Subject: Servomotors with planetary gearboxes for our sorting centres

Good morning,

We run the sorting centres of the national post. We are renewing the small axes that swing diverters and drive belt gates, and will put out a tender for 3,000 servomotors with planetary gearboxes a year. Bids are ranked on price; we aim for €650 a unit at most. Our workshops must be able to part motor and gearbox with hand tools, because some axes use the motor alone.

Our drives supply three phases from a 320 V bus and read a two-pole resolver and a winding temperature sensor. The motor is to give 300 W at 8,000 rpm, and the gearbox 25:1. At the output we need 7.5 N m at 320 rpm for 60 % of the time, in air up to 40 °C, and 18 N m while accelerating. Play at the output: 25 arc minutes at most. The shaft carries 200 N sideways at its middle, or 200 N along it. With the side load its bearings should last 10,000 hours at full speed. Protection is IP40, indoors. Nothing has to be held when power is off.

The unit hangs by its output face: a 26 H7 bore and four M4 screws on a 34 mm circle. Our pulleys take a 10 h7 shaft, 23 mm long, with a 3 x 3 x 18 key and an M3 end screw. The motor alone goes into a 30 H7 bore with four M4 on a 46 mm circle, and its plain 8 mm shaft is 25 mm long. Leads end in M23 plugs, 8 pins for power and 12 for signals.

Behind our bracket there is 210 mm of length and 50 mm square, with free space on one side for the leads. The mass limit is 1.5 kg with leads.

The units will be built by a small-drives maker with a few fitters and no automatic assembly. Tools must pay for themselves within three years.

Regards,
Technical Purchasing

The designer's answer:

**What a diverter axis asks of the motor**

300 W at 8,000 rpm (838 rad/s) is 0.36 N m. Through 25:1 at an estimated 94 % efficiency that gives 0.36 x 25 x 0.94 = 8.5 N m, against the 7.5 N m asked. Accelerating at 18 N m takes 0.77 N m from the motor. The other load that sizes parts is the belt: 200 N at the middle of the output shaft.

**Two stages, and a motor that comes off**

A single planetary stage of 25:1 needs a ring 24 times as large as its sun. Each planet is then 0.48 of the ring's diameter, but three planet centres stand only 0.45 apart, so they collide at any size. Two equal stages of 5:1 fit.

Cutting the first sun on the motor shaft would shorten the unit, but the motor must also work alone with a plain 8 mm shaft. The 210 mm limit leaves room for a 28 mm adapter instead. In it a slit hub grips the shaft under a clamp ring with one M3 screw, reached through a 6 mm hole in the side.

**Torque from a 40 mm square**

The 46 mm bolt circle fits a 40 mm square flange, and a 60 mm frame breaks the 50 mm limit. The stack is 57 mm long. With a rotor of 18.8 mm it needs a shear of 0.36 / (2 x π x 0.0094² x 0.057) = 11 kPa in the air gap, which a small potted motor can give. A 38 mm stack would give two thirds of the torque, 5.6 N m at the output, and fail.

The stator has nine teeth with one coil each, so end turns stay short. A ring-shaped board joins the 18 coil ends, which saves the fitters splicing them. The stack is 114 sheets of 0.5 mm; 0.35 mm sheet would lose less in eddy currents but takes 163 sheets, and the price decides for 0.5.

The rotor has six poles in three rows of magnets. Cogging repeats every 20 degrees, so each row is turned 6.67 degrees from the last. The magnets sit on a core of free-cutting steel under a glass band, with a 0.4 mm air gap.

**One hob and one broach for both stages**

Both stages use module 0.4 with 18, 26 and 72 teeth: 1 + 72/18 = 5. One hob cuts suns and planets, and one broach cuts a single toothed band in the barrel for both stages. That serves the price. A separate ring pressed into an aluminium barrel would be lighter, but adds a piece and a fit.

The second sun is the hardest worked. At 18 N m it carries 3.6 N m. Shared by three planets at a working radius of 3.76 mm, with 1.35 for uneven sharing, that is 430 N per mesh. Over 8 mm of face this presses the flanks with about 1,490 MPa, right at what case-hardened 16MnCr5 endures. The first stage carries a fifth of the torque, so its planets are 6 mm wide.

The second planets turn on 5 mm pins that stand out of a one-sided carrier. At 18 N m each pin takes 18 / (3 x 0.0092) x 1.35 = 880 N, 4.4 mm from its support: about 315 MPa in bending, low for hardened 100Cr6. A second carrier plate would fit the length, but its holes would have to line up with the first, so it loses on price. Full sets of loose needles carry the planets. The first carrier has no bearing; it floats and is centred by its gears.

**Holding a belt-loaded shaft**

Two 6901 deep-groove bearings stand 13.2 mm apart in the front flange, on either side of one shoulder. The belt pulls 16.8 mm ahead of the front one, which carries 200 x 30 / 13.2 = 455 N. With a dynamic rating of 2.9 kN it lasts (2900/455)³ = 259 million turns, or about 13,000 h at 320 rpm. Angular-contact bearings would last longer, and are the way out if uneven planet loads take the margin. The shoulder takes thrust both ways, and a shim picked at assembly removes end play.

Carrier and shaft are one piece of 42CrMo4. Under the keyway, taken as 8.2 mm round, 18 N m gives about 170 MPa of shear.

**Where the torque leaves**

The unit hangs by its front flange, so the whole output torque crosses the joint between flange and ring gear housing. Four 2 mm spring pins on a 17.6 mm radius take it: 18 / (4 x 0.0176) = 256 N each. A press fit and a bond centre the flange and hold it home. The joint behind the gears carries only the motor's own torque and weight, so four radial M3 screws are enough.

**Castings at 3,000 a year**

Motor housing, rear housing and cover are die-cast in A380. Three years give 9,000 castings of each to pay for the dies, and casting forms the bearing hub, corner grooves and screw pockets that would otherwise be milled. Seats, joint faces and holes are machined afterwards. The adapter has a plain outside, so it is cut from extruded 6061. The barrel is turned from 42CrMo4 tube, broached, hardened and ground.

**Leads and heat**

Both leads enter through M8 glands into the rear housing and end in keyed crimp plugs behind the resolver, phases on one side of the shaft and feedback on the other; the earth core ends on a lug on the bearing wall. The phase leads pass the bearing wall through one window and the thermistor through another. A collar on the cover keeps wires off the spinning shaft nut.

At 0.36 N m the winding draws an estimated 1.48 A. Three coils of 2.25 ohms in each phase lose 3 x 1.48² x 6.75 = 44 W cold, and more when hot. Epoxy fills the winding and carries this heat to the housing. The front, rear and input bearings have FKM seals and grease for 150 °C.

**Building and opening it**

The front motor bearing and its circlip go in first, while the housing is open to its full bore. Stator, resin, rotor, rear housing and resolver follow from behind, then the leads and the cover. The gearbox is built up on its front flange, with the adapter and hub last.

To join the two, the fitter tilts four M4 screws into the motor flange, slides the gearbox on, tightens them, then tightens the clamp through its side hole. The workshop parts them the same way with hex keys.

**Check against the brief**

- 25:1: met, 5 x 5. 300 W at 8,000 rpm: to be tested; hung by the gearbox, the motor is estimated to give it for 70 % of the time, and for longer only on a heat sink.
- 7.5 N m for 60 % of the time at 40 °C: to be tested; the calculation gives 8.5 N m, for the same 70 %. The winding then runs at an estimated 152 °C, just under the sensor's trip at 155 °C. That may come 5 K early, but the asked duty makes (7.5 / 8.5)² x 60 / 70 = 0.67 of this copper heat, accelerations apart.
- 18 N m accelerating: to be tested. The second sun is at its endurance limit, without margin. The buyer must say how often and how long the axes accelerate; if the flanks can't last that, they need wider teeth. The key presses the pulley with about 18,000 / (5 x 1.2 x 15) = 200 MPa, so the pulley must be of steel; whether the buyer's are is to be asked.
- Play of 25 arc minutes: to be tested. The second stage gives 0.03 / 9.2 = 0.00326 rad, or 11 arc minutes, the first a fifth of that, the needles the rest: about 19, at worst 22, plus the teeth's thickness tolerance, which has yet to be set.
- 200 N sideways for 10,000 h: to be tested; the calculation gives about 13,000 h with the planets sharing their load evenly, and uneven sharing takes some of that margin. 200 N along the shaft: met, through one bearing to the flange's shoulder; it may take a quarter of its 1.46 kN static rating.
- IP40: to be tested.
- 320 V bus: to be tested. Two-pole resolver and winding sensor: fitted; do the drives give the resolver its 5 V at 8 kHz?
- Bracket, pulley, motor seat and plugs: met, with 26 h7 and four M4 on 34 mm; 10 h7 x 23, key and M3; 30 h7, 46 mm circle and 8 x 25 shaft; M23 with 8 and 12 pins.
- 50 mm square: met, 41.7 mm over washers and access plug, apart from the leads' side. 210 mm: met, 187.6 mm. 1.5 kg: met, 1.3 kg.
- Parting with hand tools: met, with 3 and 2.5 mm hex keys.
- €650 and tools paid in three years: not costed; quotes are needed before release. The shared hob and broach, 0.5 mm sheet, deep-groove bearings and castings serve them.

Weak spots, the first three open until the buyer answers:

- The motor can overload the gears, so the buyer's drives must be able to limit current. At an occasional 29 N m the second sun sees about 1,900 MPa.
- The rear housing may reach about 134 °C at full duty, which burns at a touch. So each unit has a yellow hot-surface warning glued to the motor housing, on the leads' side, and its manual must demand a guard on the machine where people can touch it, which the buyer would have to fit.
- The front motor bearing can hardly be changed once the stator is potted, so a worn one costs the whole motor.
- The motor has no shaft seal beyond its bearing's.
- With power off, a hanging load would turn the unit back.

design.py (build123d, millimetres) builds the pieces and their assembly, and ends with product, the parts list, where each made piece names the folder of its shop programs. Its other words: bodies: what moves as one, the first standing still; joins: how the copies of a body hold; joints: a tree, each at 0 in the pose drawn; couples: gears, screws, belts and cables; cables: drawn only; order: each copy with the way it comes from, and how far; show: about six seconds of the product at work; stands: false if it is held, hung or bolted down; mounted: what a wall, door or bench holds; planet: wheels on a carrier; part_of: the larger machine; carries: the load of its use; yearly: how many are made in a year; spec: the ratings, loads, sizes and flows of such a product; drives: what moves each axis; tools: tool points with their payload; tolerances: datums, sizes and fits that matter, by piece. Part 1 of 3:

FILE: design.py
"""40 mm three-phase servomotor with resolver, and a two-stage 25:1 planetary gearbox.

Pieces on the axis are built along their own z, with y up. Stations (.._AT) are measured along
the axis from the motor's flange face, toward the output.
"""
from math import acos, cos, degrees, lcm, radians, sin, tan

from build123d import *


FRAME = 40
AXIS_HEIGHT = 20.8  # the flange washers stand 0.8 proud of the frame
EDGE = 0.3  # lead-in on turned edges
SLIP = 0.02  # play of a spigot or a bonded seat, taken off the shaft
PILOT_PLAY = 0.01  # the pilots of both standard faces lie in the middle of their h7
PRESS = 0.025  # interference of the suns' shanks

# Motor housing. Flange to IEC 60072: pilot 30 h7 x 2.5, four 4.3 holes on a 46 circle, shaft 8 x 25
HOUSING_L = 85
FLANGE_T, FLANGE_R = 3.3, 1.8
MOTOR_PILOT_D, MOTOR_PILOT_H = 30, 2.5
FLANGE_PCD, FLANGE_HOLE_D = 46, 4.3
SEAL_RECESS_D = 16
POCKET_AT, POCKET_WALL, POCKET_R, POCKET_BLEND = -14.7, 11.6, 4.4, 1
GROOVE_WALL, GROOVE_R = 13.6, 1
CAST_R = 0.5
WALL_DRAFT, DRAFT = 1, 0.5
STATOR_D, END_TURN_D, END_TURN_AT = 35, 33, -11.5
FRONT_HUB_D, FRONT_HUB_AT, FRONT_WALL_AT = 24.4, -11, -3.5
RIBS, RIB_W, RIB_H = 4, 2.2, 5  # round the front hub; they key the potted stator

# Bearings: bore, outside, width, outside of the inner ring, inside of the outer ring
B698, B696 = (8, 19, 6, 11.5, 16.2), (6, 15, 5, 8.9, 12.2)
B6801, B6901 = (12, 21, 5, 14.9, 18.4), (12, 24, 6, 15.8, 20.6)
FRONT_BEARING_AT, REAR_BEARING_AT, INPUT_BEARING_AT = -8, -83.6, 23

# Circlips to DIN 471 and DIN 472: groove diameter, thickness, radial width, height of the lugs, their holes
CLIP_A8, CLIP_A12, CLIP_J19 = (7.6, 0.8, 1.5, 3.2, 1.2), (11.5, 1, 1.8, 3.3, 1.7), (20, 1, 2.2, 3.9, 2)
SNAP_SB21 = (21.6, 1, 1.75)  # it has no lugs, which would rub the thin bearing's inner ring
CLIP_PLAY = 0.1

# Stator
SLOTS, FIRST_TOOTH = 9, 240
SHEETS, SHEET_T = 114, 0.5
STACK_L = SHEETS * SHEET_T
STACK_AT = -17 - STACK_L
STATOR_BORE = 19.6
TOOTH_W, SLOT_MOUTH, SLOT_FROM, SLOT_TO, SLOT_R = 3.4, 1.8, 10.6, 15, 0.5
LINER_T, WEDGE_W, WEDGE_T = 0.2, 3.2, 0.35
CAP_D, CAP_T, CAP_H, CAP_WALL, CAP_LIP_H = 32.6, 1, 4.6, 0.9, 3.6
LINER_L = STACK_L + 2 * CAP_T
COIL_BUILD = ((11.1, 1.7), (14, 2.6))  # thickness of the winding at two radii
TAIL_D, TAIL_R, TAIL_ANGLE = 0.4, 12.6, 10  # the wire's ends are doubled and tinned
BOARD_D, BOARD_BORE, BOARD_T = 34, 20.2, 1
BOARD_AT = STACK_AT - CAP_H - BOARD_T
TAIL_HOLE_D, LEAD_HOLE_D, LEAD_R = 0.6, 0.9, 14.3
TOOTH_ANGLES = [FIRST_TOOTH + k * 360 / SLOTS for k in range(SLOTS)]
SLOT_ANGLES = [a + 180 / SLOTS for a in TOOTH_ANGLES]
LEAD_ANGLES = [a - TAIL_ANGLE for a in TOOTH_ANGLES[:3]]
POTTING_COVER = 1.3  # of resin over the board, so that no live joint is bare
PTC_R, PTC_ANGLE, PTC_HOLE_D, PTC_TOP = 14, SLOT_ANGLES[3], 1.4, POTTING_COVER + 0.8  # 16 from the nearest phase lead

# Rotor
POLES, MAGNET_ROWS, MAGNET_ARC, MAGNET_T = 6, 3, 52, 2
MAGNET_L = STACK_L / MAGNET_ROWS
ROW_SKEW = 360 / lcm(SLOTS, POLES) / MAGNET_ROWS  # the rows share out one period of the cogging, and cancel it
MAGNET_ANGLES = [[row * ROW_SKEW + k * 360 / POLES for k in range(POLES)] for row in range(MAGNET_ROWS)]
CORE_BORE, CORE_D, BAND_T = 9, 14.4, 0.2
MOTOR_SHAFT_D, MOTOR_SHAFT_END, SHAFT_TAIL_AT, SHAFT_THREAD_L, CENTRE_D = 8, 25, -102.5, 5, 2
SHAFT_END_PLAY = 0.01  # the end lies low in its h7, and slides through the bearing and into the hub
WAVE_D, WAVE_BORE, WAVE_T, WAVE_GAP, WAVE_FREE = 14.8, 12, 0.15, 0.8, 1.3

# Resolver
RESOLVER_D, RESOLVER_L, RESOLVER_FLANGE_D, RESOLVER_FLANGE_T = 20, 13, 22, 1
RESOLVER_BORE, RESOLVER_ROTOR_D, RESOLVER_GAP, RESOLVER_ROTOR_L = 4, 11, 0.3, 10
RESOLVER_ROTOR_AT = -99
RESOLVER_PROUD = 0.3  # of its flange over the wall, so that the clamps bear on it
CLAMP_R, CLAMP_ANGLES, CLAMP_WASHER_D, CLAMP_WASHER_T = 13.1, (90, 210, 330), 6, 1.6
EARTH_R, EARTH_ANGLE, LUG_T, LUG_L, LUG_TURN, LUG_BARREL_H, EARTH_WASHER_T = 13.6, 180, 0.5, 6.5, -103, 1.05, 0.4

# Keyed plugs behind the resolver, the phases on one side of the shaft and the feedback on the other
PAIR_W, PAIR_T, PAIR_L, PAIR_R, PAIR_GRIP_L, PAIR_NOSE_L, PAIR_WALL = 7.6, 3.4, 12, 10.2, 4, 4, 0.5
PHASE_PITCH, FEEDBACK_PITCH = 2, 1.25
PHASE_POLES = [(k * PHASE_PITCH, 0) for k in (-1, 0, 1)]
FEEDBACK_POLES = [(row * FEEDBACK_PITCH / 2, side * FEEDBACK_PITCH / 2) for row in (-3, -1, 1, 3) for side in (-1, 1)]

# Rear housing, measured from its front face, and rear cover
REAR_L, REAR_FLANGE_T = 18.6, 2.5
BARREL_R, LEDGE, CORNER_R, TOE_R = 19.5, 8.8, 3, 1.5
REAR_PARTING = -REAR_FLANGE_T - TOE_R
REAR_SCREW = (-17.4, 11.3)  # and its opposite
COVER_SCREW = (-11.3, 17.4)  # and its opposite
REAR_HOLE_D, COVER_HOLE_D = 2.9, 2.4
SCALLOP_R, SCALLOP_END = 2.45, -11.2
GLANDS, GLAND_AT = (-5.6, 8.4), -94.3  # power, signal
GLAND_THREAD, GLAND_THREAD_L, GLAND_AF, GLAND_H, GLAND_WALL = 8, 5, 11, 12.2, 9
SPIGOT_L, SPIGOT_BORE = 3.5, 31.2
ORING_CORD, ORING_GROOVE_D, ORING_GROOVE_FROM, ORING_GROOVE_W = 1, 33.4, 0.8, 1.5
REAR_ROOM_D, REAR_FLOOR, REAR_WALL_TO, REAR_HUB_D = 33, -3, 1, 18.4
REAR_WALL_FROM, WALL_FACE_D = -2.7, 32.4  # turned bare for the clamps and the earth lug
WINDOW_R, WINDOW_W = 13.8, 3  # windows in the bearing wall: one for the phases, one for the thermistor
CORNER_CORE_R, CORNER_CORE_D, CORNER_CORE_DEPTH = 22.5, 4.4, 13
GASKET_D, GASKET_BORE, GASKET_T, GASKET_SEAT_D, GASKET_SEAT = 37.2, 31, 0.5, 37.4, 0.4
COVER_T, COVER_BASE_T, COVER_PAD, COVER_WALL, COVER_NOTCH_W = 4, 2, 38.4, 1.8, 4.6
COVER_AT = -HOUSING_L - REAR_L
GUARD_D, GUARD_BORE, GUARD_H = 11.8, 9.4, 3.2  # a collar on the cover keeps the leads off the shaft's nut
LABEL_L, LABEL_W, LABEL_R, LABEL_T, LABEL_AT = 26, 20, 2, 0.1, -70
WARNING_R, WARNING_CORNER_R, WARNING_AT = 12, 1.5, -40  # the housing burns at a touch; the sign is on the leads' side, which stays open

# Adapter and clamping hub
ADAPTER_L, ADAPTER_CHAMFER = 28, 1.8
JOINT_D, ADAPTER_SPIGOT_L = 34, 7.3
RADIAL_SCREW_AT, RADIAL_SCREWS, RADIAL_HOLE_D, RADIAL_HEAD_D, RADIAL_HEAD_R = 32, 4, 3.2, 5.6, 19.8
HUB_AT, HUB_END, HUB_NECK_D, HUB_SLIT_W, HUB_SLIT_L, HUB_BORE_DEPTH = 5, 34.5, 11, 1, 14, 21
HUB_DRILL_D, HUB_DRILL_DEPTH = 7.8, 21.8
CLAMP_RING_D, CLAMP_RING_W, CLAMP_SLIT_W = 25, 8, 1.2
CLAMP_SCREW_OFFSET, CLAMP_SCREW_SEAT, CLAMP_HEAD_ROOM_D = 8.3, 3.5, 6
BALANCE_D, BALANCE_R, BALANCE_ANGLES = 3.3, 9, (210, 245, 280)  # holes that balance the slit, the pin and the screw's seat
SPRING_PIN_D, SPRING_PIN_L, HUB_PIN_HOLE_D = 2, 8, 2.2
ACCESS_D, ACCESS_MOUTH_D, ACCESS_DEPTH, ACCESS_HEAD_D, ACCESS_HEAD_H, ACCESS_SQUEEZE = 6, 7.6, 13, 9.2, 0.9, 0.3
ACCESS_AT = HUB_AT + CLAMP_RING_W / 2

# Gears: each stage gives 1 + 72 / 18 = 5
# The first carrier floats with the second sun; the ring doesn't, so its mesh has more backlash: 0.036, or 0.05 of radial room. The output has 19 minutes
MODULE, PRESSURE_ANGLE, THINNING, RING_THINNING = 0.4, 20, 0.012, 0.024
SUN_TEETH, PLANET_TEETH, RING_TEETH, PLANETS = 18, 26, 72, 3
# In modules: the profiles are shifted outward, the ring's with the planets', and the ring's short tips clear the planets' root fillets
SUN_SHIFT, PLANET_SHIFT, ADDENDUM, RING_ADDENDUM, DEDENDUM = 0.65, 0.5, 0.9, 0.8, 1.25
SHIFT = {SUN_TEETH: SUN_SHIFT, PLANET_TEETH: PLANET_SHIFT, RING_TEETH: PLANET_SHIFT}
STAGE_RATIO = 1 + RING_TEETH / SUN_TEETH
PIN_R = MODULE * (RING_TEETH - PLANET_TEETH) / 2
RING_TIP_D = MODULE * (RING_TEETH + 2 * (PLANET_SHIFT - RING_ADDENDUM))
FIRST_PIN_D, SECOND_PIN_D, PIN_PRESS, PIN_LEAD, SUN_SHANK_D = 4, 5, 0.02, 0.25, 6
NEEDLE_CIRCLE, NEEDLE_PLAY = 7, 0.005  # G6, round 11 needles of 1.5 on a first pin, or 18 of 1 on a second
PLANET_BORE = NEEDLE_CIRCLE + NEEDLE_PLAY
SPLINE_D, SPLINE_BORE = 7.8, 7  # the second sun's teeth run on, shortened, into the first carrier
FIRST_FACE, SECOND_FACE, END_PLAY, SUN_END_PLAY = 6, 8, 0.1, 0.5
FIRST_SUN_SHANK_L, SECOND_SUN_SHANK_L = 7, 3.8
FIRST_CARRIER_D, FIRST_CARRIER_T, OUTPUT_CARRIER_D, OUTPUT_CARRIER_T, CARRIER_GAP = 26, 4, 29, 6.5, 0.6
# The pins are pressed onto an anvil, flush with the carrier's back, and stand a little less high than their planets
FIRST_PIN_L, SECOND_PIN_L = FIRST_CARRIER_T + FIRST_FACE - END_PLAY, OUTPUT_CARRIER_T + SECOND_FACE - END_PLAY
THRUST_D, THRUST_BORE, THRUST_T, THRUST_AT = 27, 9, 0.5, 35
FIRST_PLANET_AT = THRUST_AT + THRUST_T + END_PLAY
FIRST_CARRIER_AT = FIRST_PLANET_AT + FIRST_FACE + END_PLAY
SECOND_SUN_AT = FIRST_CARRIER_AT + FIRST_CARRIER_T
SECOND_PLANET_AT = SECOND_SUN_AT + THRUST_T + END_PLAY
OUTPUT_AT = SECOND_PLANET_AT + SECOND_FACE + END_PLAY
FIRST_SUN_FACE = FIRST_CARRIER_AT - SUN_END_PLAY - HUB_END
SECOND_SUN_FACE, SUN_RECESS_D = OUTPUT_AT - SECOND_SUN_AT, 10  # it spans its planets' whole face; a recess in the output carrier gives its end play

# Barrel and output. Output face: pilot 26 h7 x 2, four M4 on a 34 circle, shaft 10 h7 x 23, key DIN 6885 A 3 x 3 x 18
RING_L, FRONT_FLANGE_L = 41.5, 10.5
RING_TEETH_FROM, RING_TEETH_TO = ADAPTER_SPIGOT_L + 0.5, OUTPUT_AT - ADAPTER_L - 0.5
FACE_AT = ADAPTER_L + RING_L + FRONT_FLANGE_L
OUTPUT_PILOT_D, OUTPUT_PILOT_H, OUTPUT_PCD, OUTPUT_THREAD_L = 26, 2, 34, 6
# The flange's spigot is bonded along its lead and pressed at its root; four spring pins take the torque
FLANGE_SEAT_D, FLANGE_PRESS, FLANGE_PRESS_L, FLANGE_BOND_PLAY = 30.5, 0.04, 3.5, 0.04
FLANGE_PINS, FLANGE_PIN_R, FLANGE_PIN_DEPTH, RING_PIN_DEPTH, PIN_HOLE_MOUTH_D = 4, 17.6, 4, 4.6, 2.4
OUTPUT_D, OUTPUT_L, OUTPUT_END, OUTPUT_TAP_L, OUTPUT_CENTRE_D = 10, 23, FACE_AT + 26, 9, 4
KEY_W, KEY_L, KEY_AT = 3, 18, 92.5
KEYWAY_W, KEYWAY_DEPTH = 2.98, 1.8  # P9
OUTPUT_ANGLE = 70
# The output bearings stand back to back on a shoulder of the flange, 13.2 apart. The shim is picked in steps of 0.05 to leave no end play
SHIM_T, FLANGE_SHOULDER_D, FRONT_SEAT_PRESS = 0.3, 21, 0.01
FRONT_SEAT_D = B6901[1] - FRONT_SEAT_PRESS
OUTPUT_CLIP_AT = FACE_AT + OUTPUT_PILOT_H - CLIP_A12[1]
OUTPUT_BEARINGS_AT = (OUTPUT_AT + OUTPUT_CARRIER_T + CARRIER_GAP, OUTPUT_CLIP_AT - SHIM_T - B6901[2])

# Leads and their M23 x 1 plugs: nose, end of the thread, body diameter, end of the body, nut diameter, length
CABLE_D, CORE_WIRE_D, SIGNAL_WIRE_D, JACKET_IN = 4.5, 1.2, 0.6, 2.5  # the jackets end inside the glands, behind their seals
CORE_STEP = (0.65, 0.4)  # half the spacing of the cores: power, signal
POWER_PLUG, SIGNAL_PLUG = (7, 18, 28, 57, 27, 78), (1, 12, 26, 41, 25, 60)
PLUG_THREAD, PLUG_MOUTH_D, PLUG_MOUTH_L, PLUG_RING_BORE, PLUG_RING_CORD = 23, 19, 24, 20.5, 2
POWER_PLUG_MOUTH, POWER_PLUG_HEADING = (-120, 143.5, POWER_PLUG[2] / 2), -21
SIGNAL_PLUG_MOUTH, SIGNAL_PLUG_HEADING = (-101, 171.5, SIGNAL_PLUG[2] / 2), -25
TIE_CENTRE, STRAND = (-89.6, 0, 92.4), 2.3

# Tapped holes: tap drill, pitch
TAPS = {2: (1.6, 0.4), 2.5: (2.05, 0.45), 3: (2.5, 0.5), 4: (3.3, 0.7), 8: (6.8, 1.25)}
DRILL_POINT = tan(radians(20))  # length of a 140 degree point, per mm of radius
REAR_THREAD_L, COVER_THREAD_L, ADAPTER_THREAD_L = 5, 5, 7

# Turned outlines, in each piece's own z: where it starts, then (diameter, where that ends)
HOUSING_BORE = (-HOUSING_L, (STATOR_D, STACK_AT + STACK_L), (END_TURN_D, END_TURN_AT))
HOUSING_SEAT = (FRONT_HUB_AT, (B698[1], FRONT_BEARING_AT + B698[2]), (SEAL_RECESS_D, MOTOR_PILOT_H))
REAR_SEAT_FROM = REAR_BEARING_AT + HOUSING_L
REAR_SEAT = (REAR_WALL_FROM, (RESOLVER_FLANGE_D, REAR_WALL_FROM + RESOLVER_FLANGE_T - RESOLVER_PROUD), (WAVE_BORE - 0.4, REAR_SEAT_FROM - WAVE_GAP),
             (B696[1], REAR_SEAT_FROM + B696[2]))
MOTOR_SHAFT = (SHAFT_TAIL_AT, (RESOLVER_BORE, RESOLVER_ROTOR_AT + RESOLVER_ROTOR_L), (B696[0], REAR_BEARING_AT + B696[2]), (8, STACK_AT),
               (CORE_BORE - SLIP, STACK_AT + STACK_L), (10.6, FRONT_BEARING_AT), (B698[0], FRONT_BEARING_AT + B698[2] + CLIP_A8[1] / 2),
               (MOTOR_SHAFT_D - SHAFT_END_PLAY, MOTOR_SHAFT_END))
ROTOR_CORE, ROTOR_CORE_BORE = (0, (CORE_D, STACK_L)), (0, (CORE_BORE, STACK_L))
ADAPTER_END = ADAPTER_L + ADAPTER_SPIGOT_L
ADAPTER_BORE = (0, (MOTOR_PILOT_D, 3), (28, 20), (18.6, INPUT_BEARING_AT), (B6801[1], THRUST_AT), (THRUST_D + 0.2, ADAPTER_END))
INPUT_HUB = (0, (HUB_NECK_D - SLIP, CLAMP_RING_W), (12.6, 16), (14.6, INPUT_BEARING_AT - HUB_AT), (B6801[0], INPUT_BEARING_AT - HUB_AT + B6801[2] + 0.5),
             (11, HUB_END - HUB_AT))
CLAMP_RING, CLAMP_RING_BORE = (0, (CLAMP_RING_D, CLAMP_RING_W)), (0, (HUB_NECK_D, CLAMP_RING_W))
FIRST_CARRIER, FIRST_CARRIER_BORE = (0, (FIRST_CARRIER_D, FIRST_CARRIER_T)), (0, (SPLINE_BORE, FIRST_CARRIER_T))
OUTPUT_SHAFT = (0, (OUTPUT_CARRIER_D, OUTPUT_CARRIER_T), (14.6, OUTPUT_CARRIER_T + CARRIER_GAP), (B6901[0], OUTPUT_END - OUTPUT_L - OUTPUT_AT),
                (OUTPUT_D, OUTPUT_END - OUTPUT_AT))
RING = (0, (FRAME, RING_L))
RING_BORE = (0, (JOINT_D, RING_TEETH_FROM), (RING_TIP_D, RING_TEETH_TO), (FLANGE_SEAT_D, RING_L))
FLANGE_FROM = OUTPUT_BEARINGS_AT[0] - FACE_AT
FLANGE_LEAD = (FLANGE_FROM, (FLANGE_SEAT_D - FLANGE_BOND_PLAY, -FRONT_FLANGE_L - FLANGE_PRESS_L - EDGE))
FRONT_FLANGE = (-FRONT_FLANGE_L - FLANGE_PRESS_L, (FLANGE_SEAT_D + FLANGE_PRESS, -FRONT_FLANGE_L), (FRAME, 0), (OUTPUT_PILOT_D - PILOT_PLAY, OUTPUT_PILOT_H))
FRONT_FLANGE_BORE = (FLANGE_FROM, (B6901[1], FLANGE_FROM + B6901[2]), (FLANGE_SHOULDER_D, OUTPUT_BEARINGS_AT[1] - FACE_AT), (FRONT_SEAT_D, OUTPUT_PILOT_H))

# Grooves: diameter, from z, width
HOUSING_GROOVE = (CLIP_J19[0], FRONT_BEARING_AT - CLIP_J19[1] - CLIP_PLAY, CLIP_J19[1] + CLIP_PLAY)
MOTOR_SHAFT_GROOVE = (CLIP_A8[0], FRONT_BEARING_AT + B698[2], CLIP_A8[1] + CLIP_PLAY)
ORING_GROOVE = (ORING_GROOVE_D, ORING_GROOVE_FROM, ORING_GROOVE_W)
ADAPTER_GROOVE = (SNAP_SB21[0], INPUT_BEARING_AT + B6801[2], SNAP_SB21[1] + CLIP_PLAY)
OUTPUT_SHAFT_GROOVE = (CLIP_A12[0], OUTPUT_CLIP_AT - CLIP_PLAY - OUTPUT_AT, CLIP_A12[1] + CLIP_PLAY)


# ---------------------------------------------------------------- outlines

def polar(r, angle):
    return r * cos(radians(angle)), r * sin(radians(angle))


def both(point):
    """A point and its opposite across the axis."""
    return [point, (-point[0], -point[1])]


def rim(steps, inside=False, edge=EDGE):
    """The (r, z) points along a stepped shaft or bore, with a lead-in on every standing edge."""
    z, out, way = steps[0], [], -1 if inside else 1
    sizes = [None, *(d for d, _ in steps[1:]), None]
    for k, (d, end) in enumerate(steps[1:], 1):
        rise = [4 * edge if other is None else way * (d - other) / 2 for other in (sizes[k - 1], sizes[k + 1])]
        a, b = (min(edge, h / 3, (end - z) / 3) for h in rise)
        out += [(d / 2 - way * a, z), (d / 2, z + a)] if a > 0 else [(d / 2, z)]
        out += [(d / 2, end - b), (d / 2 - way * b, end)] if b > 0 else [(d / 2, end)]
        z = end
    return out


def half_section(points, rounds=()):
    """The face through these (r, z) points, to revolve; rounds: (point, radius)."""
    with BuildSketch(Plane.XZ) as section:
        with BuildLine():
            Polyline(*points, close=True)
        make_face()
        for point, radius in rounds:
            fillet(section.vertices().sort_by_distance((*point, 0))[0], radius)
    return section.sketch


def turned(steps, bore=None, edge=EDGE):
    inner = rim(bore, True, edge) if bore else [(0, steps[0]), (0, steps[-1][1])]
    return half_section(rim(steps, False, edge) + inner[::-1])


def bored(steps, edge=EDGE):
    return half_section(rim(steps, True, edge) + [(0, steps[-1][1]), (0, steps[0])])


def band(d0, d1, z, width):
    return half_section([(d0 / 2, z), (d1 / 2, z), (d1 / 2, z + width), (d0 / 2, z + width)])


def drill_depth(d, thread):
    """How deep the tap drill's full diameter goes under a blind thread."""
    return thread + 2.5 * TAPS[d][1]


def tapped(d, thread):
    """A blind tapped hole down from z = 0, with its drill's point."""
    r, deep = TAPS[d][0] / 2, drill_depth(d, thread)
    with BuildPart() as hole:
        revolve(half_section([(0, 0), (d / 2, 0), (d / 2, -thread), (r, -thread), (r, -deep), (0, -deep - r * DRILL_POINT)]), Axis.Z)
    return hole.part


def grooved_square(wall, inner_r, z):
    """The frame with a groove in each corner; the upright walls have draft."""
    half, lean = FRAME / 2, (FRAME / 2 - wall) * tan(radians(WALL_DRAFT))
    corner = [(half, wall), (wall, wall), (wall - lean, half)]
    with BuildSketch(Plane.XY.offset(z)) as section:
        with BuildLine():
            Polyline(*[(sx * x, sy * y) for sx, sy in ((1, 1), (-1, 1), (-1, -1), (1, -1)) for x, y in corner[::sx * sy]], close=True)
        make_face()
        fillet([v for v in section.vertices() if max(abs(v.X), abs(v.Y)) > half - 0.01], CAST_R)
        fillet([v for v in section.vertices() if abs(abs(v.X) - wall) + abs(abs(v.Y) - wall) < 0.01], inner_r)
    return section.sketch


def rear_section(z, inset=0.0):
    """Two corners are full and round; the other two are cut back to the barrel for the screws."""
    half, wall, ledge, r = FRAME / 2 - inset, GROOVE_WALL - inset, LEDGE - inset, BARREL_R - inset
    with BuildSketch(Plane.XY.offset(z)) as section:
        RectangleRounded(2 * half, 2 * half, CORNER_R - inset)
        for turn in (0, 180):
            with Locations(Rot(0, 0, turn) * Pos(-wall, ledge)):
                Rectangle(half, half, align=(Align.MAX, Align.MIN), mode=Mode.SUBTRACT)
        Circle(r)
        fillet([v for v in section.vertices() if v.X * v.Y < 0 and max(abs(v.X), abs(v.Y)) > half - 0.01], CAST_R - inset)
    return section.sketch


def slot_side(s, inset=0.0):
    """Half the width of a stator slot at s from the axis."""
    pitch = radians(180 / SLOTS)
    return s * tan(pitch) - (TOOTH_W / 2 + inset) / cos(pitch)


SLOT_POINTS = [(STATOR_BORE / 2 - 0.8, SLOT_MOUTH / 2), (SLOT_FROM, SLOT_MOUTH / 2), (SLOT_FROM, slot_side(SLOT_FROM)), (SLOT_TO, slot_side(SLOT_TO))]


def stator_slots(z=0.0):
    with BuildSketch() as slot:
        with BuildLine():
            Polyline(*[(s, -t) for s, t in SLOT_POINTS], *SLOT_POINTS[::-1], close=True)
        make_face()
        fillet([v for v in slot.vertices() if abs(v.Y) > SLOT_MOUTH / 2 + 0.01], SLOT_R)
    with BuildSketch(Plane.XY.offset(z)) as slots:
        with PolarLocations(0, SLOTS, SLOT_ANGLES[0]):
            add(slot.sketch)
    return slots.sketch


def tooth_r(teeth, height):
    """The radius that lies so many modules outside a gear's shifted datum circle."""
    return MODULE * (teeth / 2 + SHIFT[teeth] + height)


def flank_angle(teeth, r, thinning):
    """Degrees from a tooth's middle to its involute flank at radius r."""
    pitch_r, involute = MODULE * teeth / 2, lambda a: tan(a) - a
    base_r = pitch_r * cos(radians(PRESSURE_ANGLE))
    widening = 2 * SHIFT[teeth] * MODULE * tan(radians(PRESSURE_ANGLE)) - thinning
    return 90 / teeth + degrees(involute(radians(PRESSURE_ANGLE)) - involute(acos(min(base_r / r, 1))) + widening / 2 / pitch_r)


def gear_outline(teeth, z=0.0, ring=False):
    """Involute teeth, the first on +x; for the ring, the room inside its teeth."""
    pitch_r, step = MODULE * teeth / 2, 360 / teeth
    low, high = (tooth_r(teeth, height) for height in ((-RING_ADDENDUM, DEDENDUM) if ring else (-DEDENDUM, ADDENDUM)))
    start = max(low, pitch_r * cos(radians(PRESSURE_ANGLE)))
    flank = [(r, flank_angle(teeth, r, -RING_THINNING if ring else THINNING)) for r in (start, (start + high) / 2, high)]
    foot = flank[0][1]
    with BuildSketch(Plane.XY.offset(z)) as outline:
        with BuildLine():
            for middle in (k * step for k in range(teeth)):
                for side in (-1, 1):
                    ThreePointArc(*[polar(r, middle + side * a) for r, a in flank])
                    if start > low:
                        Line(polar(low, middle + side * foot), polar(start, middle + side * foot))
                ThreePointArc(*[polar(high, middle + side * flank[2][1]) for side in (-1, 0, 1)])
                ThreePointArc(polar(low, middle + foot), polar(low, middle + step / 2), polar(low, middle + step - foot))
        make_face()
    return outline.sketch


# ---------------------------------------------------------------- motor

def housing_body():
    """The outside of the motor housing, from its rear face to its flange face."""
    with BuildPart() as body:
        with BuildSketch():
            RectangleRounded(FRAME, FRAME, FLANGE_R)
        extrude(amount=-FLANGE_T)
        extrude(grooved_square(POCKET_WALL, POCKET_R, POCKET_AT + POCKET_BLEND), -FLANGE_T - POCKET_AT - POCKET_BLEND, dir=(0, 0, 1))
        blend = [polar(POCKET_BLEND, a) for a in (0, 30, 60, 90)]  # at the pockets' rear ends
        loft([grooved_square(POCKET_WALL + POCKET_BLEND - u, POCKET_R - POCKET_BLEND + u, POCKET_AT + POCKET_BLEND - v) for u, v in blend])
        extrude(grooved_square(GROOVE_WALL, GROOVE_R, -HOUSING_L), HOUSING_L + POCKET_AT, dir=(0, 0, 1))
    return body.part


def housing_rib(inner, outer):
    """It runs from the hub to the wall, with draft, and rounded at its root and its crest."""
    half = [(RIB_W, FRONT_WALL_AT + 1), (RIB_W, FRONT_WALL_AT), (RIB_W / 2, FRONT_WALL_AT), (RIB_W / 2 - 0.2, FRONT_WALL_AT - RIB_H)]
    corners = half + [(-x, z) for x, z in half[::-1]]
    with BuildPart() as rib:
        extrude(Pos(0, inner, 0) * half_section(corners, [(p, CAST_R) for p in corners[2:6]]), outer - inner, dir=(0, 1, 0))
    return rib.part


def housing_hollow():
    """The cored ring round the front bearing's hub, between its ribs."""
    outer, inner, lean = END_TURN_D / 2 - 0.4, FRONT_HUB_D / 2, 0.4
    floor = [(outer - lean, FRONT_WALL_AT), (inner + lean, FRONT_WALL_AT)]
    with BuildPart() as hollow:
        revolve(half_section([(0, END_TURN_AT), (outer, END_TURN_AT), *floor, (inner, FRONT_HUB_AT), (0, FRONT_HUB_AT)], [(p, 1) for p in floor]), Axis.Z)
        with PolarLocations(0, RIBS):
            add(housing_rib(inner - 1, outer + 1), mode=Mode.SUBTRACT)
    return hollow.part


def make_motor_housing():
    with BuildPart() as housing:
        add(housing_body())
        revolve(half_section([(0, 0), (MOTOR_PILOT_D / 2 - PILOT_PLAY / 2, 0), *rim((0, (MOTOR_PILOT_D - PILOT_PLAY, MOTOR_PILOT_H)))[2:], (0, MOTOR_PILOT_H)]), Axis.Z)
        revolve(half_section([*rim(HOUSING_BORE, True)[:-2], (END_TURN_D / 2, END_TURN_AT), (0, END_TURN_AT), (0, -HOUSING_L)]), Axis.Z, mode=Mode.SUBTRACT)
        add(housing_hollow(), mode=Mode.SUBTRACT)
        revolve(bored(HOUSING_SEAT), Axis.Z, mode=Mode.SUBTRACT)
        revolve(band(0, *HOUSING_GROOVE), Axis.Z, mode=Mode.SUBTRACT)
        with PolarLocations(FLANGE_PCD / 2, 4, 45):
            Hole(FLANGE_HOLE_D / 2, FLANGE_T)
        with Locations(*[Pos(x, y, -HOUSING_L) * Rot(180, 0, 0) for x, y in both(REAR_SCREW)]):
            add(tapped(2.5, REAR_THREAD_L), mode=Mode.SUBTRACT)
    return housing.part


def toe_round():
    """What is taken off the front of a full corner to round it."""
    with BuildPart() as rounded:
        with BuildSketch(Plane.XY.offset(-REAR_FLANGE_T)):
            RectangleRounded(FRAME, FRAME, CORNER_R)
        extrude(amount=-2 * TOE_R)
        fillet(rounded.edges().group_by(Axis.Z)[-1], TOE_R)
    with BuildPart() as waste:
        with Locations((GROOVE_WALL, GROOVE_WALL, REAR_PARTING)):
            Box(FRAME / 4, FRAME / 4, TOE_R, align=(Align.MIN, Align.MIN, Align.MIN))
        add(rounded.part, mode=Mode.SUBTRACT)
    return waste.part


def rear_body(stock=0.0):
    """The outside of the rear housing behind its front face, with the cored corners and the screws' scallops."""
    length = REAR_L + stock
    with BuildPart() as body:
        extrude(grooved_square(GROOVE_WALL, GROOVE_R, -REAR_FLANGE_T), REAR_FLANGE_T + stock, taper=WALL_DRAFT)
        extrude(rear_section(REAR_PARTING), TOE_R, dir=(0, 0, 1))
        with Locations(Rot(0, 0, 0), Rot(0, 0, 180)):
            add(toe_round(), mode=Mode.SUBTRACT)
        loft([rear_section(REAR_PARTING), rear_section(-length, (length + REAR_PARTING) * tan(radians(DRAFT)))], ruled=True)
        with BuildSketch(Plane.XY.offset(-REAR_FLANGE_T)):
            with Locations(*both(REAR_SCREW)):
                Circle(SCALLOP_R)
        extrude(amount=SCALLOP_END + REAR_FLANGE_T, mode=Mode.SUBTRACT)
        with Locations(*[(x, y, -length) for x, y in both(polar(CORNER_CORE_R, 45))]):
            Cone(CORNER_CORE_D / 2, CORNER_CORE_D / 2 - 0.5, CORNER_CORE_DEPTH + stock, align=(Align.CENTER, Align.CENTER, Align.MIN), mode=Mode.SUBTRACT)
    return body.part


def rear_room(length=REAR_L):
    """The room for the resolver and the leads."""
    floor = (REAR_ROOM_D / 2 + 0.15, REAR_FLOOR)
    return half_section([(0, REAR_FLOOR), floor, (floor[0] + (length + REAR_FLOOR) * tan(radians(2)), -length), (0, -length)], [(floor, CAST_R)])


def lead_windows():
    with BuildPart() as windows:
        with BuildSketch(Plane.XY.offset(REAR_FLOOR)):
            with BuildLine(mode=Mode.PRIVATE) as middle:
                CenterArc((0, 0), WINDOW_R, LEAD_ANGLES[0], LEAD_ANGLES[2] - LEAD_ANGLES[0])
            SlotArc(middle.wire(), WINDOW_W)
            with Locations(polar(WINDOW_R, PTC_ANGLE)):
                Circle(WINDOW_W / 2)
        extrude(amount=REAR_WALL_TO + 2 * CAST_R - REAR_FLOOR, dir=(0, 0, 1), taper=-1.5)
    return windows.part


def rear_hub(d=STATOR_D - SLIP):
    """Bearing wall, spigot and bearing hub on the front of the rear housing."""
    end, floor = REAR_SEAT[-1][1], [(SPIGOT_BORE / 2, REAR_WALL_TO), (REAR_HUB_D / 2 + 0.3, REAR_WALL_TO)]
    return half_section([(0, 0), (d / 2, 0), (d / 2, SPIGOT_L - EDGE), (d / 2 - EDGE, SPIGOT_L), (SPIGOT_BORE / 2 + 0.15, SPIGOT_L), *floor, (REAR_HUB_D / 2, end), (0, end)],
                        [(p, CAST_R) for p in floor])


def make_rear_housing():
    with BuildPart() as housing:
        add(rear_body())
        revolve(rear_hub(), Axis.Z)
        revolve(rear_room(), Axis.Z, mode=Mode.SUBTRACT)
        revolve(band(0, WALL_FACE_D, REAR_WALL_FROM - 1, 1), Axis.Z, mode=Mode.SUBTRACT)
        revolve(bored(REAR_SEAT, 0.15), Axis.Z, mode=Mode.SUBTRACT)
        revolve(band(STATOR_D, *ORING_GROOVE), Axis.Z, mode=Mode.SUBTRACT)
        revolve(band(0, GASKET_SEAT_D, -REAR_L, GASKET_SEAT), Axis.Z, mode=Mode.SUBTRACT)
        add(lead_windows(), mode=Mode.SUBTRACT)
        with Locations(*both(REAR_SCREW)):
            Hole(REAR_HOLE_D / 2, REAR_FLANGE_T)
        with Locations(*[(*polar(CLAMP_R, a), REAR_WALL_TO) for a in CLAMP_ANGLES]):
            Hole(1, REAR_WALL_TO - REAR_WALL_FROM)
        with Locations((*polar(EARTH_R, EARTH_ANGLE), REAR_WALL_TO)):
            Hole(1.25, REAR_WALL_TO - REAR_WALL_FROM)
        with Locations(*[Pos(x, y, -REAR_L) * Rot(180, 0, 0) for x, y in both(COVER_SCREW)]):
            add(tapped(2, COVER_THREAD_L), mode=Mode.SUBTRACT)
        with Locations(*[Pos(x, FRAME / 2, GLAND_AT + HOUSING_L) * Rot(-90, 0, 0) for x in GLANDS]):
            Hole(GLAND_THREAD / 2, GLAND_WALL + 3)
    return housing.part


def cover_casting():
    inset = (REAR_L + REAR_PARTING) * tan(radians(DRAFT))
    with BuildPart() as cover:
        loft([rear_section(0, inset), rear_section(-COVER_BASE_T, inset + 0.06)], ruled=True)
        with BuildSketch(Plane.XY.offset(-COVER_BASE_T)) as pad:
            RectangleRounded(COVER_PAD, COVER_PAD, CORNER_R - 0.5)
            for turn in (0, 180):
                with Locations(Rot(0, 0, turn) * Pos(COVER_SCREW[0], LEDGE - 0.7)):
                    Rectangle(FRAME, FRAME, align=(Align.MAX, Align.MIN), mode=Mode.SUBTRACT)
            Circle(COVER_PAD / 2 - 0.1)
            for turn in (0, 180):
                with Locations(Rot(0, 0, turn) * Pos(COVER_SCREW[0], COVER_SCREW[1] + 4)):
                    SlotCenterToCenter(8, COVER_NOTCH_W, rotation=90, mode=Mode.SUBTRACT)
            fillet([v for v in pad.vertices() if v.X * v.Y < 0 and abs(abs(v.Y) - COVER_SCREW[1]) > 0.01], 0.7)
        extrude(amount=COVER_BASE_T - COVER_T, taper=1)
        fillet(cover.edges().group_by(Axis.Z)[0], CAST_R)
        floor = (GASKET_BORE / 2 - 0.2, COVER_WALL - COVER_T)
        revolve(half_section([(0, 0), (GASKET_BORE / 2, 0), floor, (0, floor[1])], [(floor, 1)]), Axis.Z, mode=Mode.SUBTRACT)
        roots = [(GUARD_BORE / 2 - 0.2, floor[1]), (GUARD_D / 2 + 0.2, floor[1])]
        pad_in, pad_out = roots[0][0] - 1, roots[1][0] + 1
        revolve(half_section([(pad_in, floor[1] - 1), (pad_in, floor[1]), roots[0], (GUARD_BORE / 2, GUARD_H), (GUARD_D / 2, GUARD_H), roots[1], (pad_out, floor[1]),
                              (pad_out, floor[1] - 1)], [(p, CAST_R) for p in roots]), Axis.Z)
    return cover.part


def make_rear_cover():
    with BuildPart() as cover:
        add(cover_casting())
        with Locations(*both(COVER_SCREW)):
            Hole(COVER_HOLE_D / 2, COVER_BASE_T)
    return cover.part


def flat_ring(d, bore, thickness):
    with BuildPart() as ring:
        with BuildSketch():
            Circle(d / 2)
            Circle(bore / 2, mode=Mode.SUBTRACT)
        extrude(amount=thickness)
    return ring.part


def make_cover_gasket():
    return flat_ring(GASKET_D, GASKET_BORE, GASKET_T)


def make_label():
    with BuildPart() as label:
        with BuildSketch():
            RectangleRounded(LABEL_L, LABEL_W, LABEL_R)
        extrude(amount=LABEL_T)
    return label.part


def make_warning_label():
    """The triangle of the hot-surface sign."""
    with BuildPart() as warning:
        with BuildSketch() as sign:
            Polygon(*[polar(WARNING_R, a) for a in (90, 210, 330)])
            fillet(sign.vertices(), WARNING_CORNER_R)
        extrude(amount=LABEL_T)
    return warning.part


def make_stator_lamination():
    with BuildPart() as lamination:
        with BuildSketch():
            Circle(STATOR_D / 2 - SLIP)
            Circle(STATOR_BORE / 2, mode=Mode.SUBTRACT)
            add(stator_slots(), mode=Mode.SUBTRACT)
        extrude(amount=SHEET_T)
    return lamination.part


def make_slot_liner():
    """Lines the slot on +x; its lips return under the tooth tips, up to the slot's mouth."""
    outer = SLOT_POINTS[1:]
    inner = [(SLOT_FROM + LINER_T, SLOT_MOUTH / 2), *[(s, slot_side(s, LINER_T)) for s in (SLOT_FROM + LINER_T, SLOT_TO - LINER_T)]]
    with BuildPart() as liner:
        with BuildSketch() as section:
            with BuildLine():
                Polyline(*[(s, -t) for s, t in outer], *outer[::-1], *inner, *[(s, -t) for s, t in inner[::-1]], close=True)
            make_face()
            for corners, radius in ((inner[1:], SLOT_R - LINER_T), (outer[1:], SLOT_R)):
                fillet([section.vertices().sort_by_distance((s, side * t, 0))[0] for s, t in corners for side in (-1, 1)], radius)
        extrude(amount=LINER_L)
    return liner.part


def make_slot_wedge():
    """Slid in after winding: it lies on both lips of the liner and shuts the slot's mouth."""
    with BuildPart() as wedge:
        with BuildSketch():
            RectangleRounded(LINER_L, WEDGE_W, SLOT_R)
        extrude(amount=WEDGE_T)
    return wedge.part


def make_winding_cap():
    """Insulates the end of the stack; lips on the teeth and a rim hold the end turns, and the rim carries the board."""
    inner, outer, lean = STATOR_BORE / 2, CAP_D / 2, 0.04
    with BuildPart() as cap:
        revolve(half_section([(inner, 0), (outer, 0), (outer - lean, CAP_H), (outer - CAP_WALL, CAP_H), (outer - CAP_WALL - lean, CAP_T),
                              (inner + CAP_WALL + lean, CAP_T), (inner + CAP_WALL, CAP_LIP_H), (inner + lean, CAP_LIP_H)]), Axis.Z)
        extrude(stator_slots(), CAP_H, dir=(0, 0, 1), mode=Mode.SUBTRACT)
        with BuildSketch(Plane.XY.offset(CAP_H)):  # notches let the resin through to the housing
            with PolarLocations(outer, SLOTS, SLOT_ANGLES[0]):
                Rectangle(4, 2.5)
        extrude(amount=-2.4, taper=2, mode=Mode.SUBTRACT)
    return cap.part


def make_coil():
    """Sixty turns round the tooth on +x, with both ends through the board; drawn as one solid."""
    window = TOOTH_W + 2 * LINER_T
    with BuildPart() as coil:
        for r, build in COIL_BUILD:
            with BuildSketch(Plane.YZ.offset(r)):
                RectangleRounded(window + 2 * build, LINER_L + 2 * build, build)
        loft(ruled=True)
        Box(STATOR_D, window, LINER_L, mode=Mode.SUBTRACT)
        with BuildSketch(Plane.XY.offset(-LINER_L / 2 - 1)):
            with Locations(polar(TAIL_R, -TAIL_ANGLE), polar(TAIL_R, TAIL_ANGLE)):
                Circle(TAIL_D / 2)
        extrude(amount=-(CAP_H - CAP_T + BOARD_T - 0.6))
    return coil.part


def make_thermistor():
    """A bead between two end turns, with its sleeve through the board and the resin; z = 0 is the board's rear face."""
    top = BOARD_T + 1.9
    with BuildPart() as thermistor:
        revolve(half_section([(0, -PTC_TOP), (0.6, -PTC_TOP), (0.6, BOARD_T + 0.2), (0.9, BOARD_T + 0.2), (0.9, top), (0, top)], [((0.9, top), 0.6)]), Axis.Z)
    return thermistor.part


def make_connection_board():
    """A passive ring that joins the coils in series and in star, and takes the three phase leads."""
    with BuildPart() as board:
        add(flat_ring(BOARD_D, BOARD_BORE, BOARD_T))
        with Locations(*[polar(TAIL_R, a + side * TAIL_ANGLE) for a in TOOTH_ANGLES for side in (-1, 1)]):
            Hole(TAIL_HOLE_D / 2, BOARD_T)
        with Locations(*[polar(LEAD_R, a) for a in LEAD_ANGLES]):
            Hole(LEAD_HOLE_D / 2, BOARD_T)
        with Locations(polar(PTC_R, PTC_ANGLE)):
            Hole(PTC_HOLE_D / 2, BOARD_T)
    return board.part


CAP_PLACES = [Pos(0, 0, STACK_AT + STACK_L), Pos(0, 0, STACK_AT) * Rot(0, 0, 2 * FIRST_TOOTH) * Rot(180, 0, 0)]
LINER_PLACES = [Pos(0, 0, STACK_AT - CAP_T) * Rot(0, 0, a) for a in SLOT_ANGLES]
WEDGE_PLACES = [place * Pos(SLOT_FROM + LINER_T, 0, LINER_L / 2) * Rot(0, 90, 0) for place in LINER_PLACES]
COIL_PLACES = [Pos(0, 0, STACK_AT + STACK_L / 2) * Rot(0, 0, a) for a in TOOTH_ANGLES]
PTC_PLACE = Pos(*polar(PTC_R, PTC_ANGLE), BOARD_AT)


def make_potting():
    """Epoxy, poured round a mandrel that seals on the front hub: it fills the housing between its ribs, the slots and the end turns, and buries the board."""
    rear, front = BOARD_AT - POTTING_COVER, STACK_AT + STACK_L
    with BuildPart() as potting:
        extrude(stator_slots(STACK_AT), STACK_L, dir=(0, 0, 1))
        revolve(band(0, STATOR_D, rear, STACK_AT - rear), Axis.Z)
        revolve(band(0, END_TURN_D, front, END_TURN_AT - front), Axis.Z)
        add(housing_hollow())
        revolve(band(0, STATOR_BORE, rear, -rear), Axis.Z, mode=Mode.SUBTRACT)
        revolve(band(BOARD_BORE, BOARD_D, BOARD_AT, BOARD_T), Axis.Z, mode=Mode.SUBTRACT)
        with BuildSketch(Plane.XY.offset(rear)):
            with Locations(*[polar(LEAD_R, a) for a in LEAD_ANGLES]):
                Circle(CORE_WIRE_D / 2)
        extrude(amount=POTTING_COVER, mode=Mode.SUBTRACT)
        for places, piece in ((CAP_PLACES, make_winding_cap()), (LINER_PLACES, make_slot_liner()), (WEDGE_PLACES, make_slot_wedge()), (COIL_PLACES, make_coil()),
                              ([PTC_PLACE], make_thermistor())):
            with Locations(*places):
                add(piece, mode=Mode.SUBTRACT)
    return potting.part


def make_motor_shaft():
    with BuildPart() as shaft:
        revolve(turned(MOTOR_SHAFT), Axis.Z)
        revolve(band(FRAME, *MOTOR_SHAFT_GROOVE), Axis.Z, mode=Mode.SUBTRACT)
        for end, way in ((SHAFT_TAIL_AT, 1), (MOTOR_SHAFT_END, -1)):  # centres for grinding
            revolve(half_section([(0, end), (CENTRE_D / 2, end), (0, end + way * CENTRE_D / 2 / tan(radians(30)))]), Axis.Z, mode=Mode.SUBTRACT)
    return shaft.part


def make_rotor_core():
    with BuildPart() as core:
        revolve(turned(ROTOR_CORE, ROTOR_CORE_BORE), Axis.Z)
    return core.part


def make_rotor_magnet():
    with BuildPart() as magnet:
        revolve(band(CORE_D + 0.04, CORE_D + 2 * MAGNET_T, 0, MAGNET_L), Axis.Z, MAGNET_ARC)
    return magnet.part


def make_rotor_band():
    return flat_ring(CORE_D + 2 * (MAGNET_T + BAND_T), CORE_D + 2 * MAGNET_T, STACK_L)


def make_wave_washer():
    """Three waves, drawn free; in its gap it presses with 8 N."""
    rise, steps = WAVE_FREE - WAVE_T, 12
    with BuildPart() as wave:
        for k in range(steps + 1):
            with BuildSketch(Plane.XZ.rotated((0, 0, k * 120 / steps))):
                with Locations(((WAVE_D + WAVE_BORE) / 4, WAVE_GAP / 2 + rise / 2 * cos(radians(k * 360 / steps)))):
                    Rectangle((WAVE_D - WAVE_BORE) / 2, WAVE_T)
        loft()
    with BuildPart() as washer:
        with PolarLocations(0, 3):
            add(wave.part)
    return washer.part


def make_resolver_stator():
    """z = 0 is the face of its servo flange."""
    with BuildPart() as stator:
        revolve(turned((-RESOLVER_L, (RESOLVER_D, -RESOLVER_FLANGE_T), (RESOLVER_FLANGE_D - 0.04, 0)), (-RESOLVER_L, (RESOLVER_ROTOR_D + 2 * RESOLVER_GAP, 0)), 0.1), Axis.Z)
    return stator.part


def make_resolver_rotor():
    with BuildPart() as rotor:
        revolve(turned((0, (RESOLVER_ROTOR_D, RESOLVER_ROTOR_L)), (0, (RESOLVER_BORE + 0.01, RESOLVER_ROTOR_L)), 0.2), Axis.Z)
    return rotor.part

def make_clamp_washer():
    """A servo clamp: its heel, on +x, stands on the wall, and its toe presses the resolver's flange."""
    with BuildPart() as washer:
        add(flat_ring(CLAMP_WASHER_D, 2.2, RESOLVER_PROUD + CLAMP_WASHER_T))
        with Locations((1.8, 0, 0)):
            Box(CLAMP_WASHER_D, CLAMP_WASHER_D, RESOLVER_PROUD, align=(Align.MAX, Align.CENTER, Align.MIN), mode=Mode.SUBTRACT)
    return washer.part


def make_earth_lug():
    with BuildPart() as lug:
        with BuildSketch():
            Circle(2.5)
            Rectangle(LUG_L, 1.6, align=(Align.MIN, Align.CENTER))
            Circle(1.35, mode=Mode.SUBTRACT)
        extrude(amount=LUG_T)
        with BuildSketch(Plane.YZ.offset(3)):
            with Locations((0, LUG_BARREL_H)):
                Circle(1)
                Circle(CORE_WIRE_D / 2, mode=Mode.SUBTRACT)
        extrude(amount=LUG_L - 3)
    return lug.part


def pair_nose():
    """The section of an inner plug's nose; the two cut corners are its key."""
    with BuildSketch(Plane.XY.offset(PAIR_L / 2 - PAIR_GRIP_L)) as nose:
        Rectangle(PAIR_W - 2 * PAIR_WALL, PAIR_T - 2 * PAIR_WALL)
        chamfer(nose.vertices().group_by(Axis.Y)[-1], 0.6)
    return nose.sketch


def pair_half(poles, wire_d, plug):
    """The plug or the socket of a crimp pair, which mates along z; its contacts are left out."""
    way, length = (1, PAIR_GRIP_L) if plug else (-1, PAIR_L - PAIR_GRIP_L)
    with BuildPart() as half:
        with BuildSketch(Plane.XY.offset(way * PAIR_L / 2)):
            Rectangle(PAIR_W, PAIR_T)
        extrude(amount=-way * length)
        extrude(pair_nose(), PAIR_NOSE_L, dir=(0, 0, -1), mode=Mode.ADD if plug else Mode.SUBTRACT)
        with Locations(*[(x, y, way * PAIR_L / 2) for x, y in poles]):
            Hole(wire_d / 2, 1)
    return half.part


# ---------------------------------------------------------------- gearbox

def adapter_section():
    with BuildSketch() as section:
        Rectangle(FRAME, FRAME)
        chamfer(section.vertices(), ADAPTER_CHAMFER)
    return section.sketch


ADAPTER_SPIGOT = [(JOINT_D / 2 - SLIP / 2, ADAPTER_L), *rim((ADAPTER_L, (JOINT_D - SLIP, ADAPTER_END)), edge=0.5)[2:]]
RADIAL_PLACES = [Rot(0, 0, k * 360 / RADIAL_SCREWS) * Pos(RADIAL_HEAD_R, 0, 0) * Rot(0, 90, 0) for k in range(RADIAL_SCREWS)]


def make_adapter():
    with BuildPart() as adapter:
        extrude(adapter_section(), ADAPTER_L)
        revolve(half_section([(0, ADAPTER_L), *ADAPTER_SPIGOT, (0, ADAPTER_END)]), Axis.Z)
        revolve(bored(ADAPTER_BORE), Axis.Z, mode=Mode.SUBTRACT)
        revolve(band(0, *ADAPTER_GROOVE), Axis.Z, mode=Mode.SUBTRACT)
        with Locations(Rot(180, 0, 0)), PolarLocations(FLANGE_PCD / 2, 4, 45):
            add(tapped(4, ADAPTER_THREAD_L), mode=Mode.SUBTRACT)
        with Locations(*[Pos(0, 0, RADIAL_SCREW_AT) * place for place in RADIAL_PLACES]):
            Hole(1.5, FRAME / 4)
        with Locations(Pos(FRAME / 2, CLAMP_SCREW_OFFSET, ACCESS_AT) * Rot(0, 90, 0)):  # the key reaches the clamp screw here
            CounterSinkHole(ACCESS_D / 2, ACCESS_MOUTH_D / 2, ACCESS_DEPTH, 90)
    return adapter.part


def make_input_hub():
    r = HUB_DRILL_D / 2
    with BuildPart() as hub:
        revolve(turned(INPUT_HUB, (0, (SUN_SHANK_D, HUB_END - HUB_AT))), Axis.Z)
        revolve(half_section([(0, 0), *rim((0, (MOTOR_SHAFT_D, HUB_BORE_DEPTH)), True)[:2], (MOTOR_SHAFT_D / 2, HUB_BORE_DEPTH), (r, HUB_BORE_DEPTH), (r, HUB_DRILL_DEPTH),
                              (0, HUB_DRILL_DEPTH + r * DRILL_POINT)]), Axis.Z, mode=Mode.SUBTRACT)
        Box(HUB_SLIT_W, FRAME, 2 * HUB_SLIT_L, mode=Mode.SUBTRACT)
        with Locations(Pos(HUB_NECK_D / 2, 0, CLAMP_RING_W / 2) * Rot(0, 90, 0)):  # the clamp ring's pin stands loose in it
            Hole(HUB_PIN_HOLE_D / 2, MOTOR_SHAFT_D / 2)
    return hub.part


def make_clamp_ring():
    with BuildPart() as ring:
        revolve(turned(CLAMP_RING, CLAMP_RING_BORE), Axis.Z)
        Box(CLAMP_SLIT_W, FRAME, FRAME, align=(Align.CENTER, Align.MIN, Align.CENTER), mode=Mode.SUBTRACT)
        with Locations(Pos(0, CLAMP_SCREW_OFFSET, CLAMP_RING_W / 2) * Rot(0, 90, 0)):
            Hole(1.5, CLAMP_RING_D)
            with Locations((0, 0, CLAMP_RING_D / 2)):
                CounterBoreHole(1.7, CLAMP_HEAD_ROOM_D / 2, CLAMP_RING_D / 2 - CLAMP_SCREW_SEAT, CLAMP_RING_D / 2)
        with Locations(Pos(CLAMP_RING_D / 2, 0, CLAMP_RING_W / 2) * Rot(0, 90, 0)):  # a pin, driven flush, keeps the loosened ring under the access hole
            Hole(SPRING_PIN_D / 2, SPRING_PIN_L)
        with Locations(*[polar(BALANCE_R, a) for a in BALANCE_ANGLES]):
            Hole(BALANCE_D / 2, CLAMP_RING_W)
    return ring.part


def sun_shank(length, d):
    return [*rim((-length, (d + PRESS, 0)))[:2], ((d + PRESS) / 2, 0)]


def sun(face, shank, shank_d):
    with BuildPart() as gear:
        extrude(gear_outline(SUN_TEETH, -shank), shank + face, dir=(0, 0, 1))
        revolve(half_section([*sun_shank(shank, shank_d), (PIN_R, 0), (PIN_R, -shank)]), Axis.Z, mode=Mode.SUBTRACT)
    return gear.part


def make_first_sun():
    return sun(FIRST_SUN_FACE, FIRST_SUN_SHANK_L, SUN_SHANK_D)


def make_second_sun():
    return sun(SECOND_SUN_FACE, SECOND_SUN_SHANK_L, SPLINE_D)


def planet(face):
    with BuildPart() as gear:
        extrude(gear_outline(PLANET_TEETH), face, dir=(0, 0, 1))
        revolve(bored((0, (PLANET_BORE, face)), 0.2), Axis.Z, mode=Mode.SUBTRACT)
    return gear.part


def make_first_planet():
    return planet(FIRST_FACE)


def make_second_planet():
    return planet(SECOND_FACE)


def planet_pin(d, length):
    with BuildPart() as pin:
        revolve(turned((0, (d, length))), Axis.Z)
    return pin.part


def make_first_planet_pin():
    return planet_pin(FIRST_PIN_D, FIRST_PIN_L)


def make_second_planet_pin():
    return planet_pin(SECOND_PIN_D, SECOND_PIN_L)


def make_first_carrier():
    with BuildPart() as carrier:
        revolve(turned(FIRST_CARRIER, FIRST_CARRIER_BORE, 0.2), Axis.Z)
        with BuildSketch():
            add(gear_outline(SUN_TEETH))
            Circle(SPLINE_D / 2, mode=Mode.INTERSECT)
        extrude(amount=FIRST_CARRIER_T, mode=Mode.SUBTRACT)
        with Locations(Rot(180, 0, 0)), PolarLocations(PIN_R, PLANETS):
            CounterSinkHole((FIRST_PIN_D - PIN_PRESS) / 2, FIRST_PIN_D / 2 + PIN_LEAD, FIRST_CARRIER_T, 90)
    return carrier.part


def key_outline(width, height):
    with BuildSketch(Plane.YZ.offset(height)) as outline:
        SlotOverall(KEY_L, width, rotation=90)
    return outline.sketch


def make_output_shaft():
    """The second stage's carrier and the shaft are one piece."""
    with BuildPart() as shaft:
        revolve(turned(OUTPUT_SHAFT), Axis.Z)
        revolve(band(FRAME, *OUTPUT_SHAFT_GROOVE), Axis.Z, mode=Mode.SUBTRACT)
        revolve(band(0, SUN_RECESS_D, 0, SUN_END_PLAY), Axis.Z, mode=Mode.SUBTRACT)
        with Locations(Rot(180, 0, 0)), PolarLocations(PIN_R, PLANETS):
            CounterSinkHole((SECOND_PIN_D - PIN_PRESS) / 2, SECOND_PIN_D / 2 + PIN_LEAD, OUTPUT_CARRIER_T + CARRIER_GAP, 90)
        extrude(Pos(0, 0, KEY_AT - OUTPUT_AT) * key_outline(KEYWAY_W, OUTPUT_D / 2), -KEYWAY_DEPTH, mode=Mode.SUBTRACT)
        with Locations((0, 0, OUTPUT_END - OUTPUT_AT)):
            add(tapped(3, OUTPUT_TAP_L), mode=Mode.SUBTRACT)
            CounterSinkHole(1.5, OUTPUT_CENTRE_D / 2, 1, 60)
    return shaft.part


def spring_pin_hole(depth):
    """A blind drilled hole down from z = 0, with its lead-in and its drill's point."""
    r, mouth = SPRING_PIN_D / 2, PIN_HOLE_MOUTH_D / 2
    with BuildPart() as hole:
        revolve(half_section([(0, 0), (mouth, 0), (r, r - mouth), (r, -depth), (0, -depth - r * DRILL_POINT)]), Axis.Z)
    return hole.part


def make_ring_gear_housing():
    proud = FRAME / 2 - RADIAL_HEAD_R
    with BuildPart() as ring:
        revolve(turned(RING), Axis.Z)
        for steps in ((0, (JOINT_D, RING_TEETH_FROM), (1, RING_TEETH_FROM + 1)), (RING_TEETH_TO - 1, (1, RING_TEETH_TO), (FLANGE_SEAT_D, RING_L))):
            revolve(bored(steps), Axis.Z, mode=Mode.SUBTRACT)
        extrude(gear_outline(RING_TEETH, ring=True), RING_L, dir=(0, 0, 1), mode=Mode.SUBTRACT)
        with Locations(*[Pos(0, 0, RADIAL_SCREW_AT - ADAPTER_L) * place * Pos(0, 0, proud) for place in RADIAL_PLACES]):
            CounterSinkHole(RADIAL_HOLE_D / 2, RADIAL_HEAD_D / 2 + proud, 5, 90)
        with Locations((0, 0, RING_L)), PolarLocations(FLANGE_PIN_R, FLANGE_PINS):
            add(spring_pin_hole(RING_PIN_DEPTH), mode=Mode.SUBTRACT)
    return ring.part


def flange_outline():
    """A gentle ramp leads from the spigot's bonded lead up to its press."""
    (lead_d, lead_end), press_from, press_d = FLANGE_LEAD[1], FRONT_FLANGE[0], FRONT_FLANGE[1][0]
    return [*rim(FLANGE_LEAD)[:2], (lead_d / 2, lead_end), (press_d / 2, press_from), *rim(FRONT_FLANGE)[2:]]
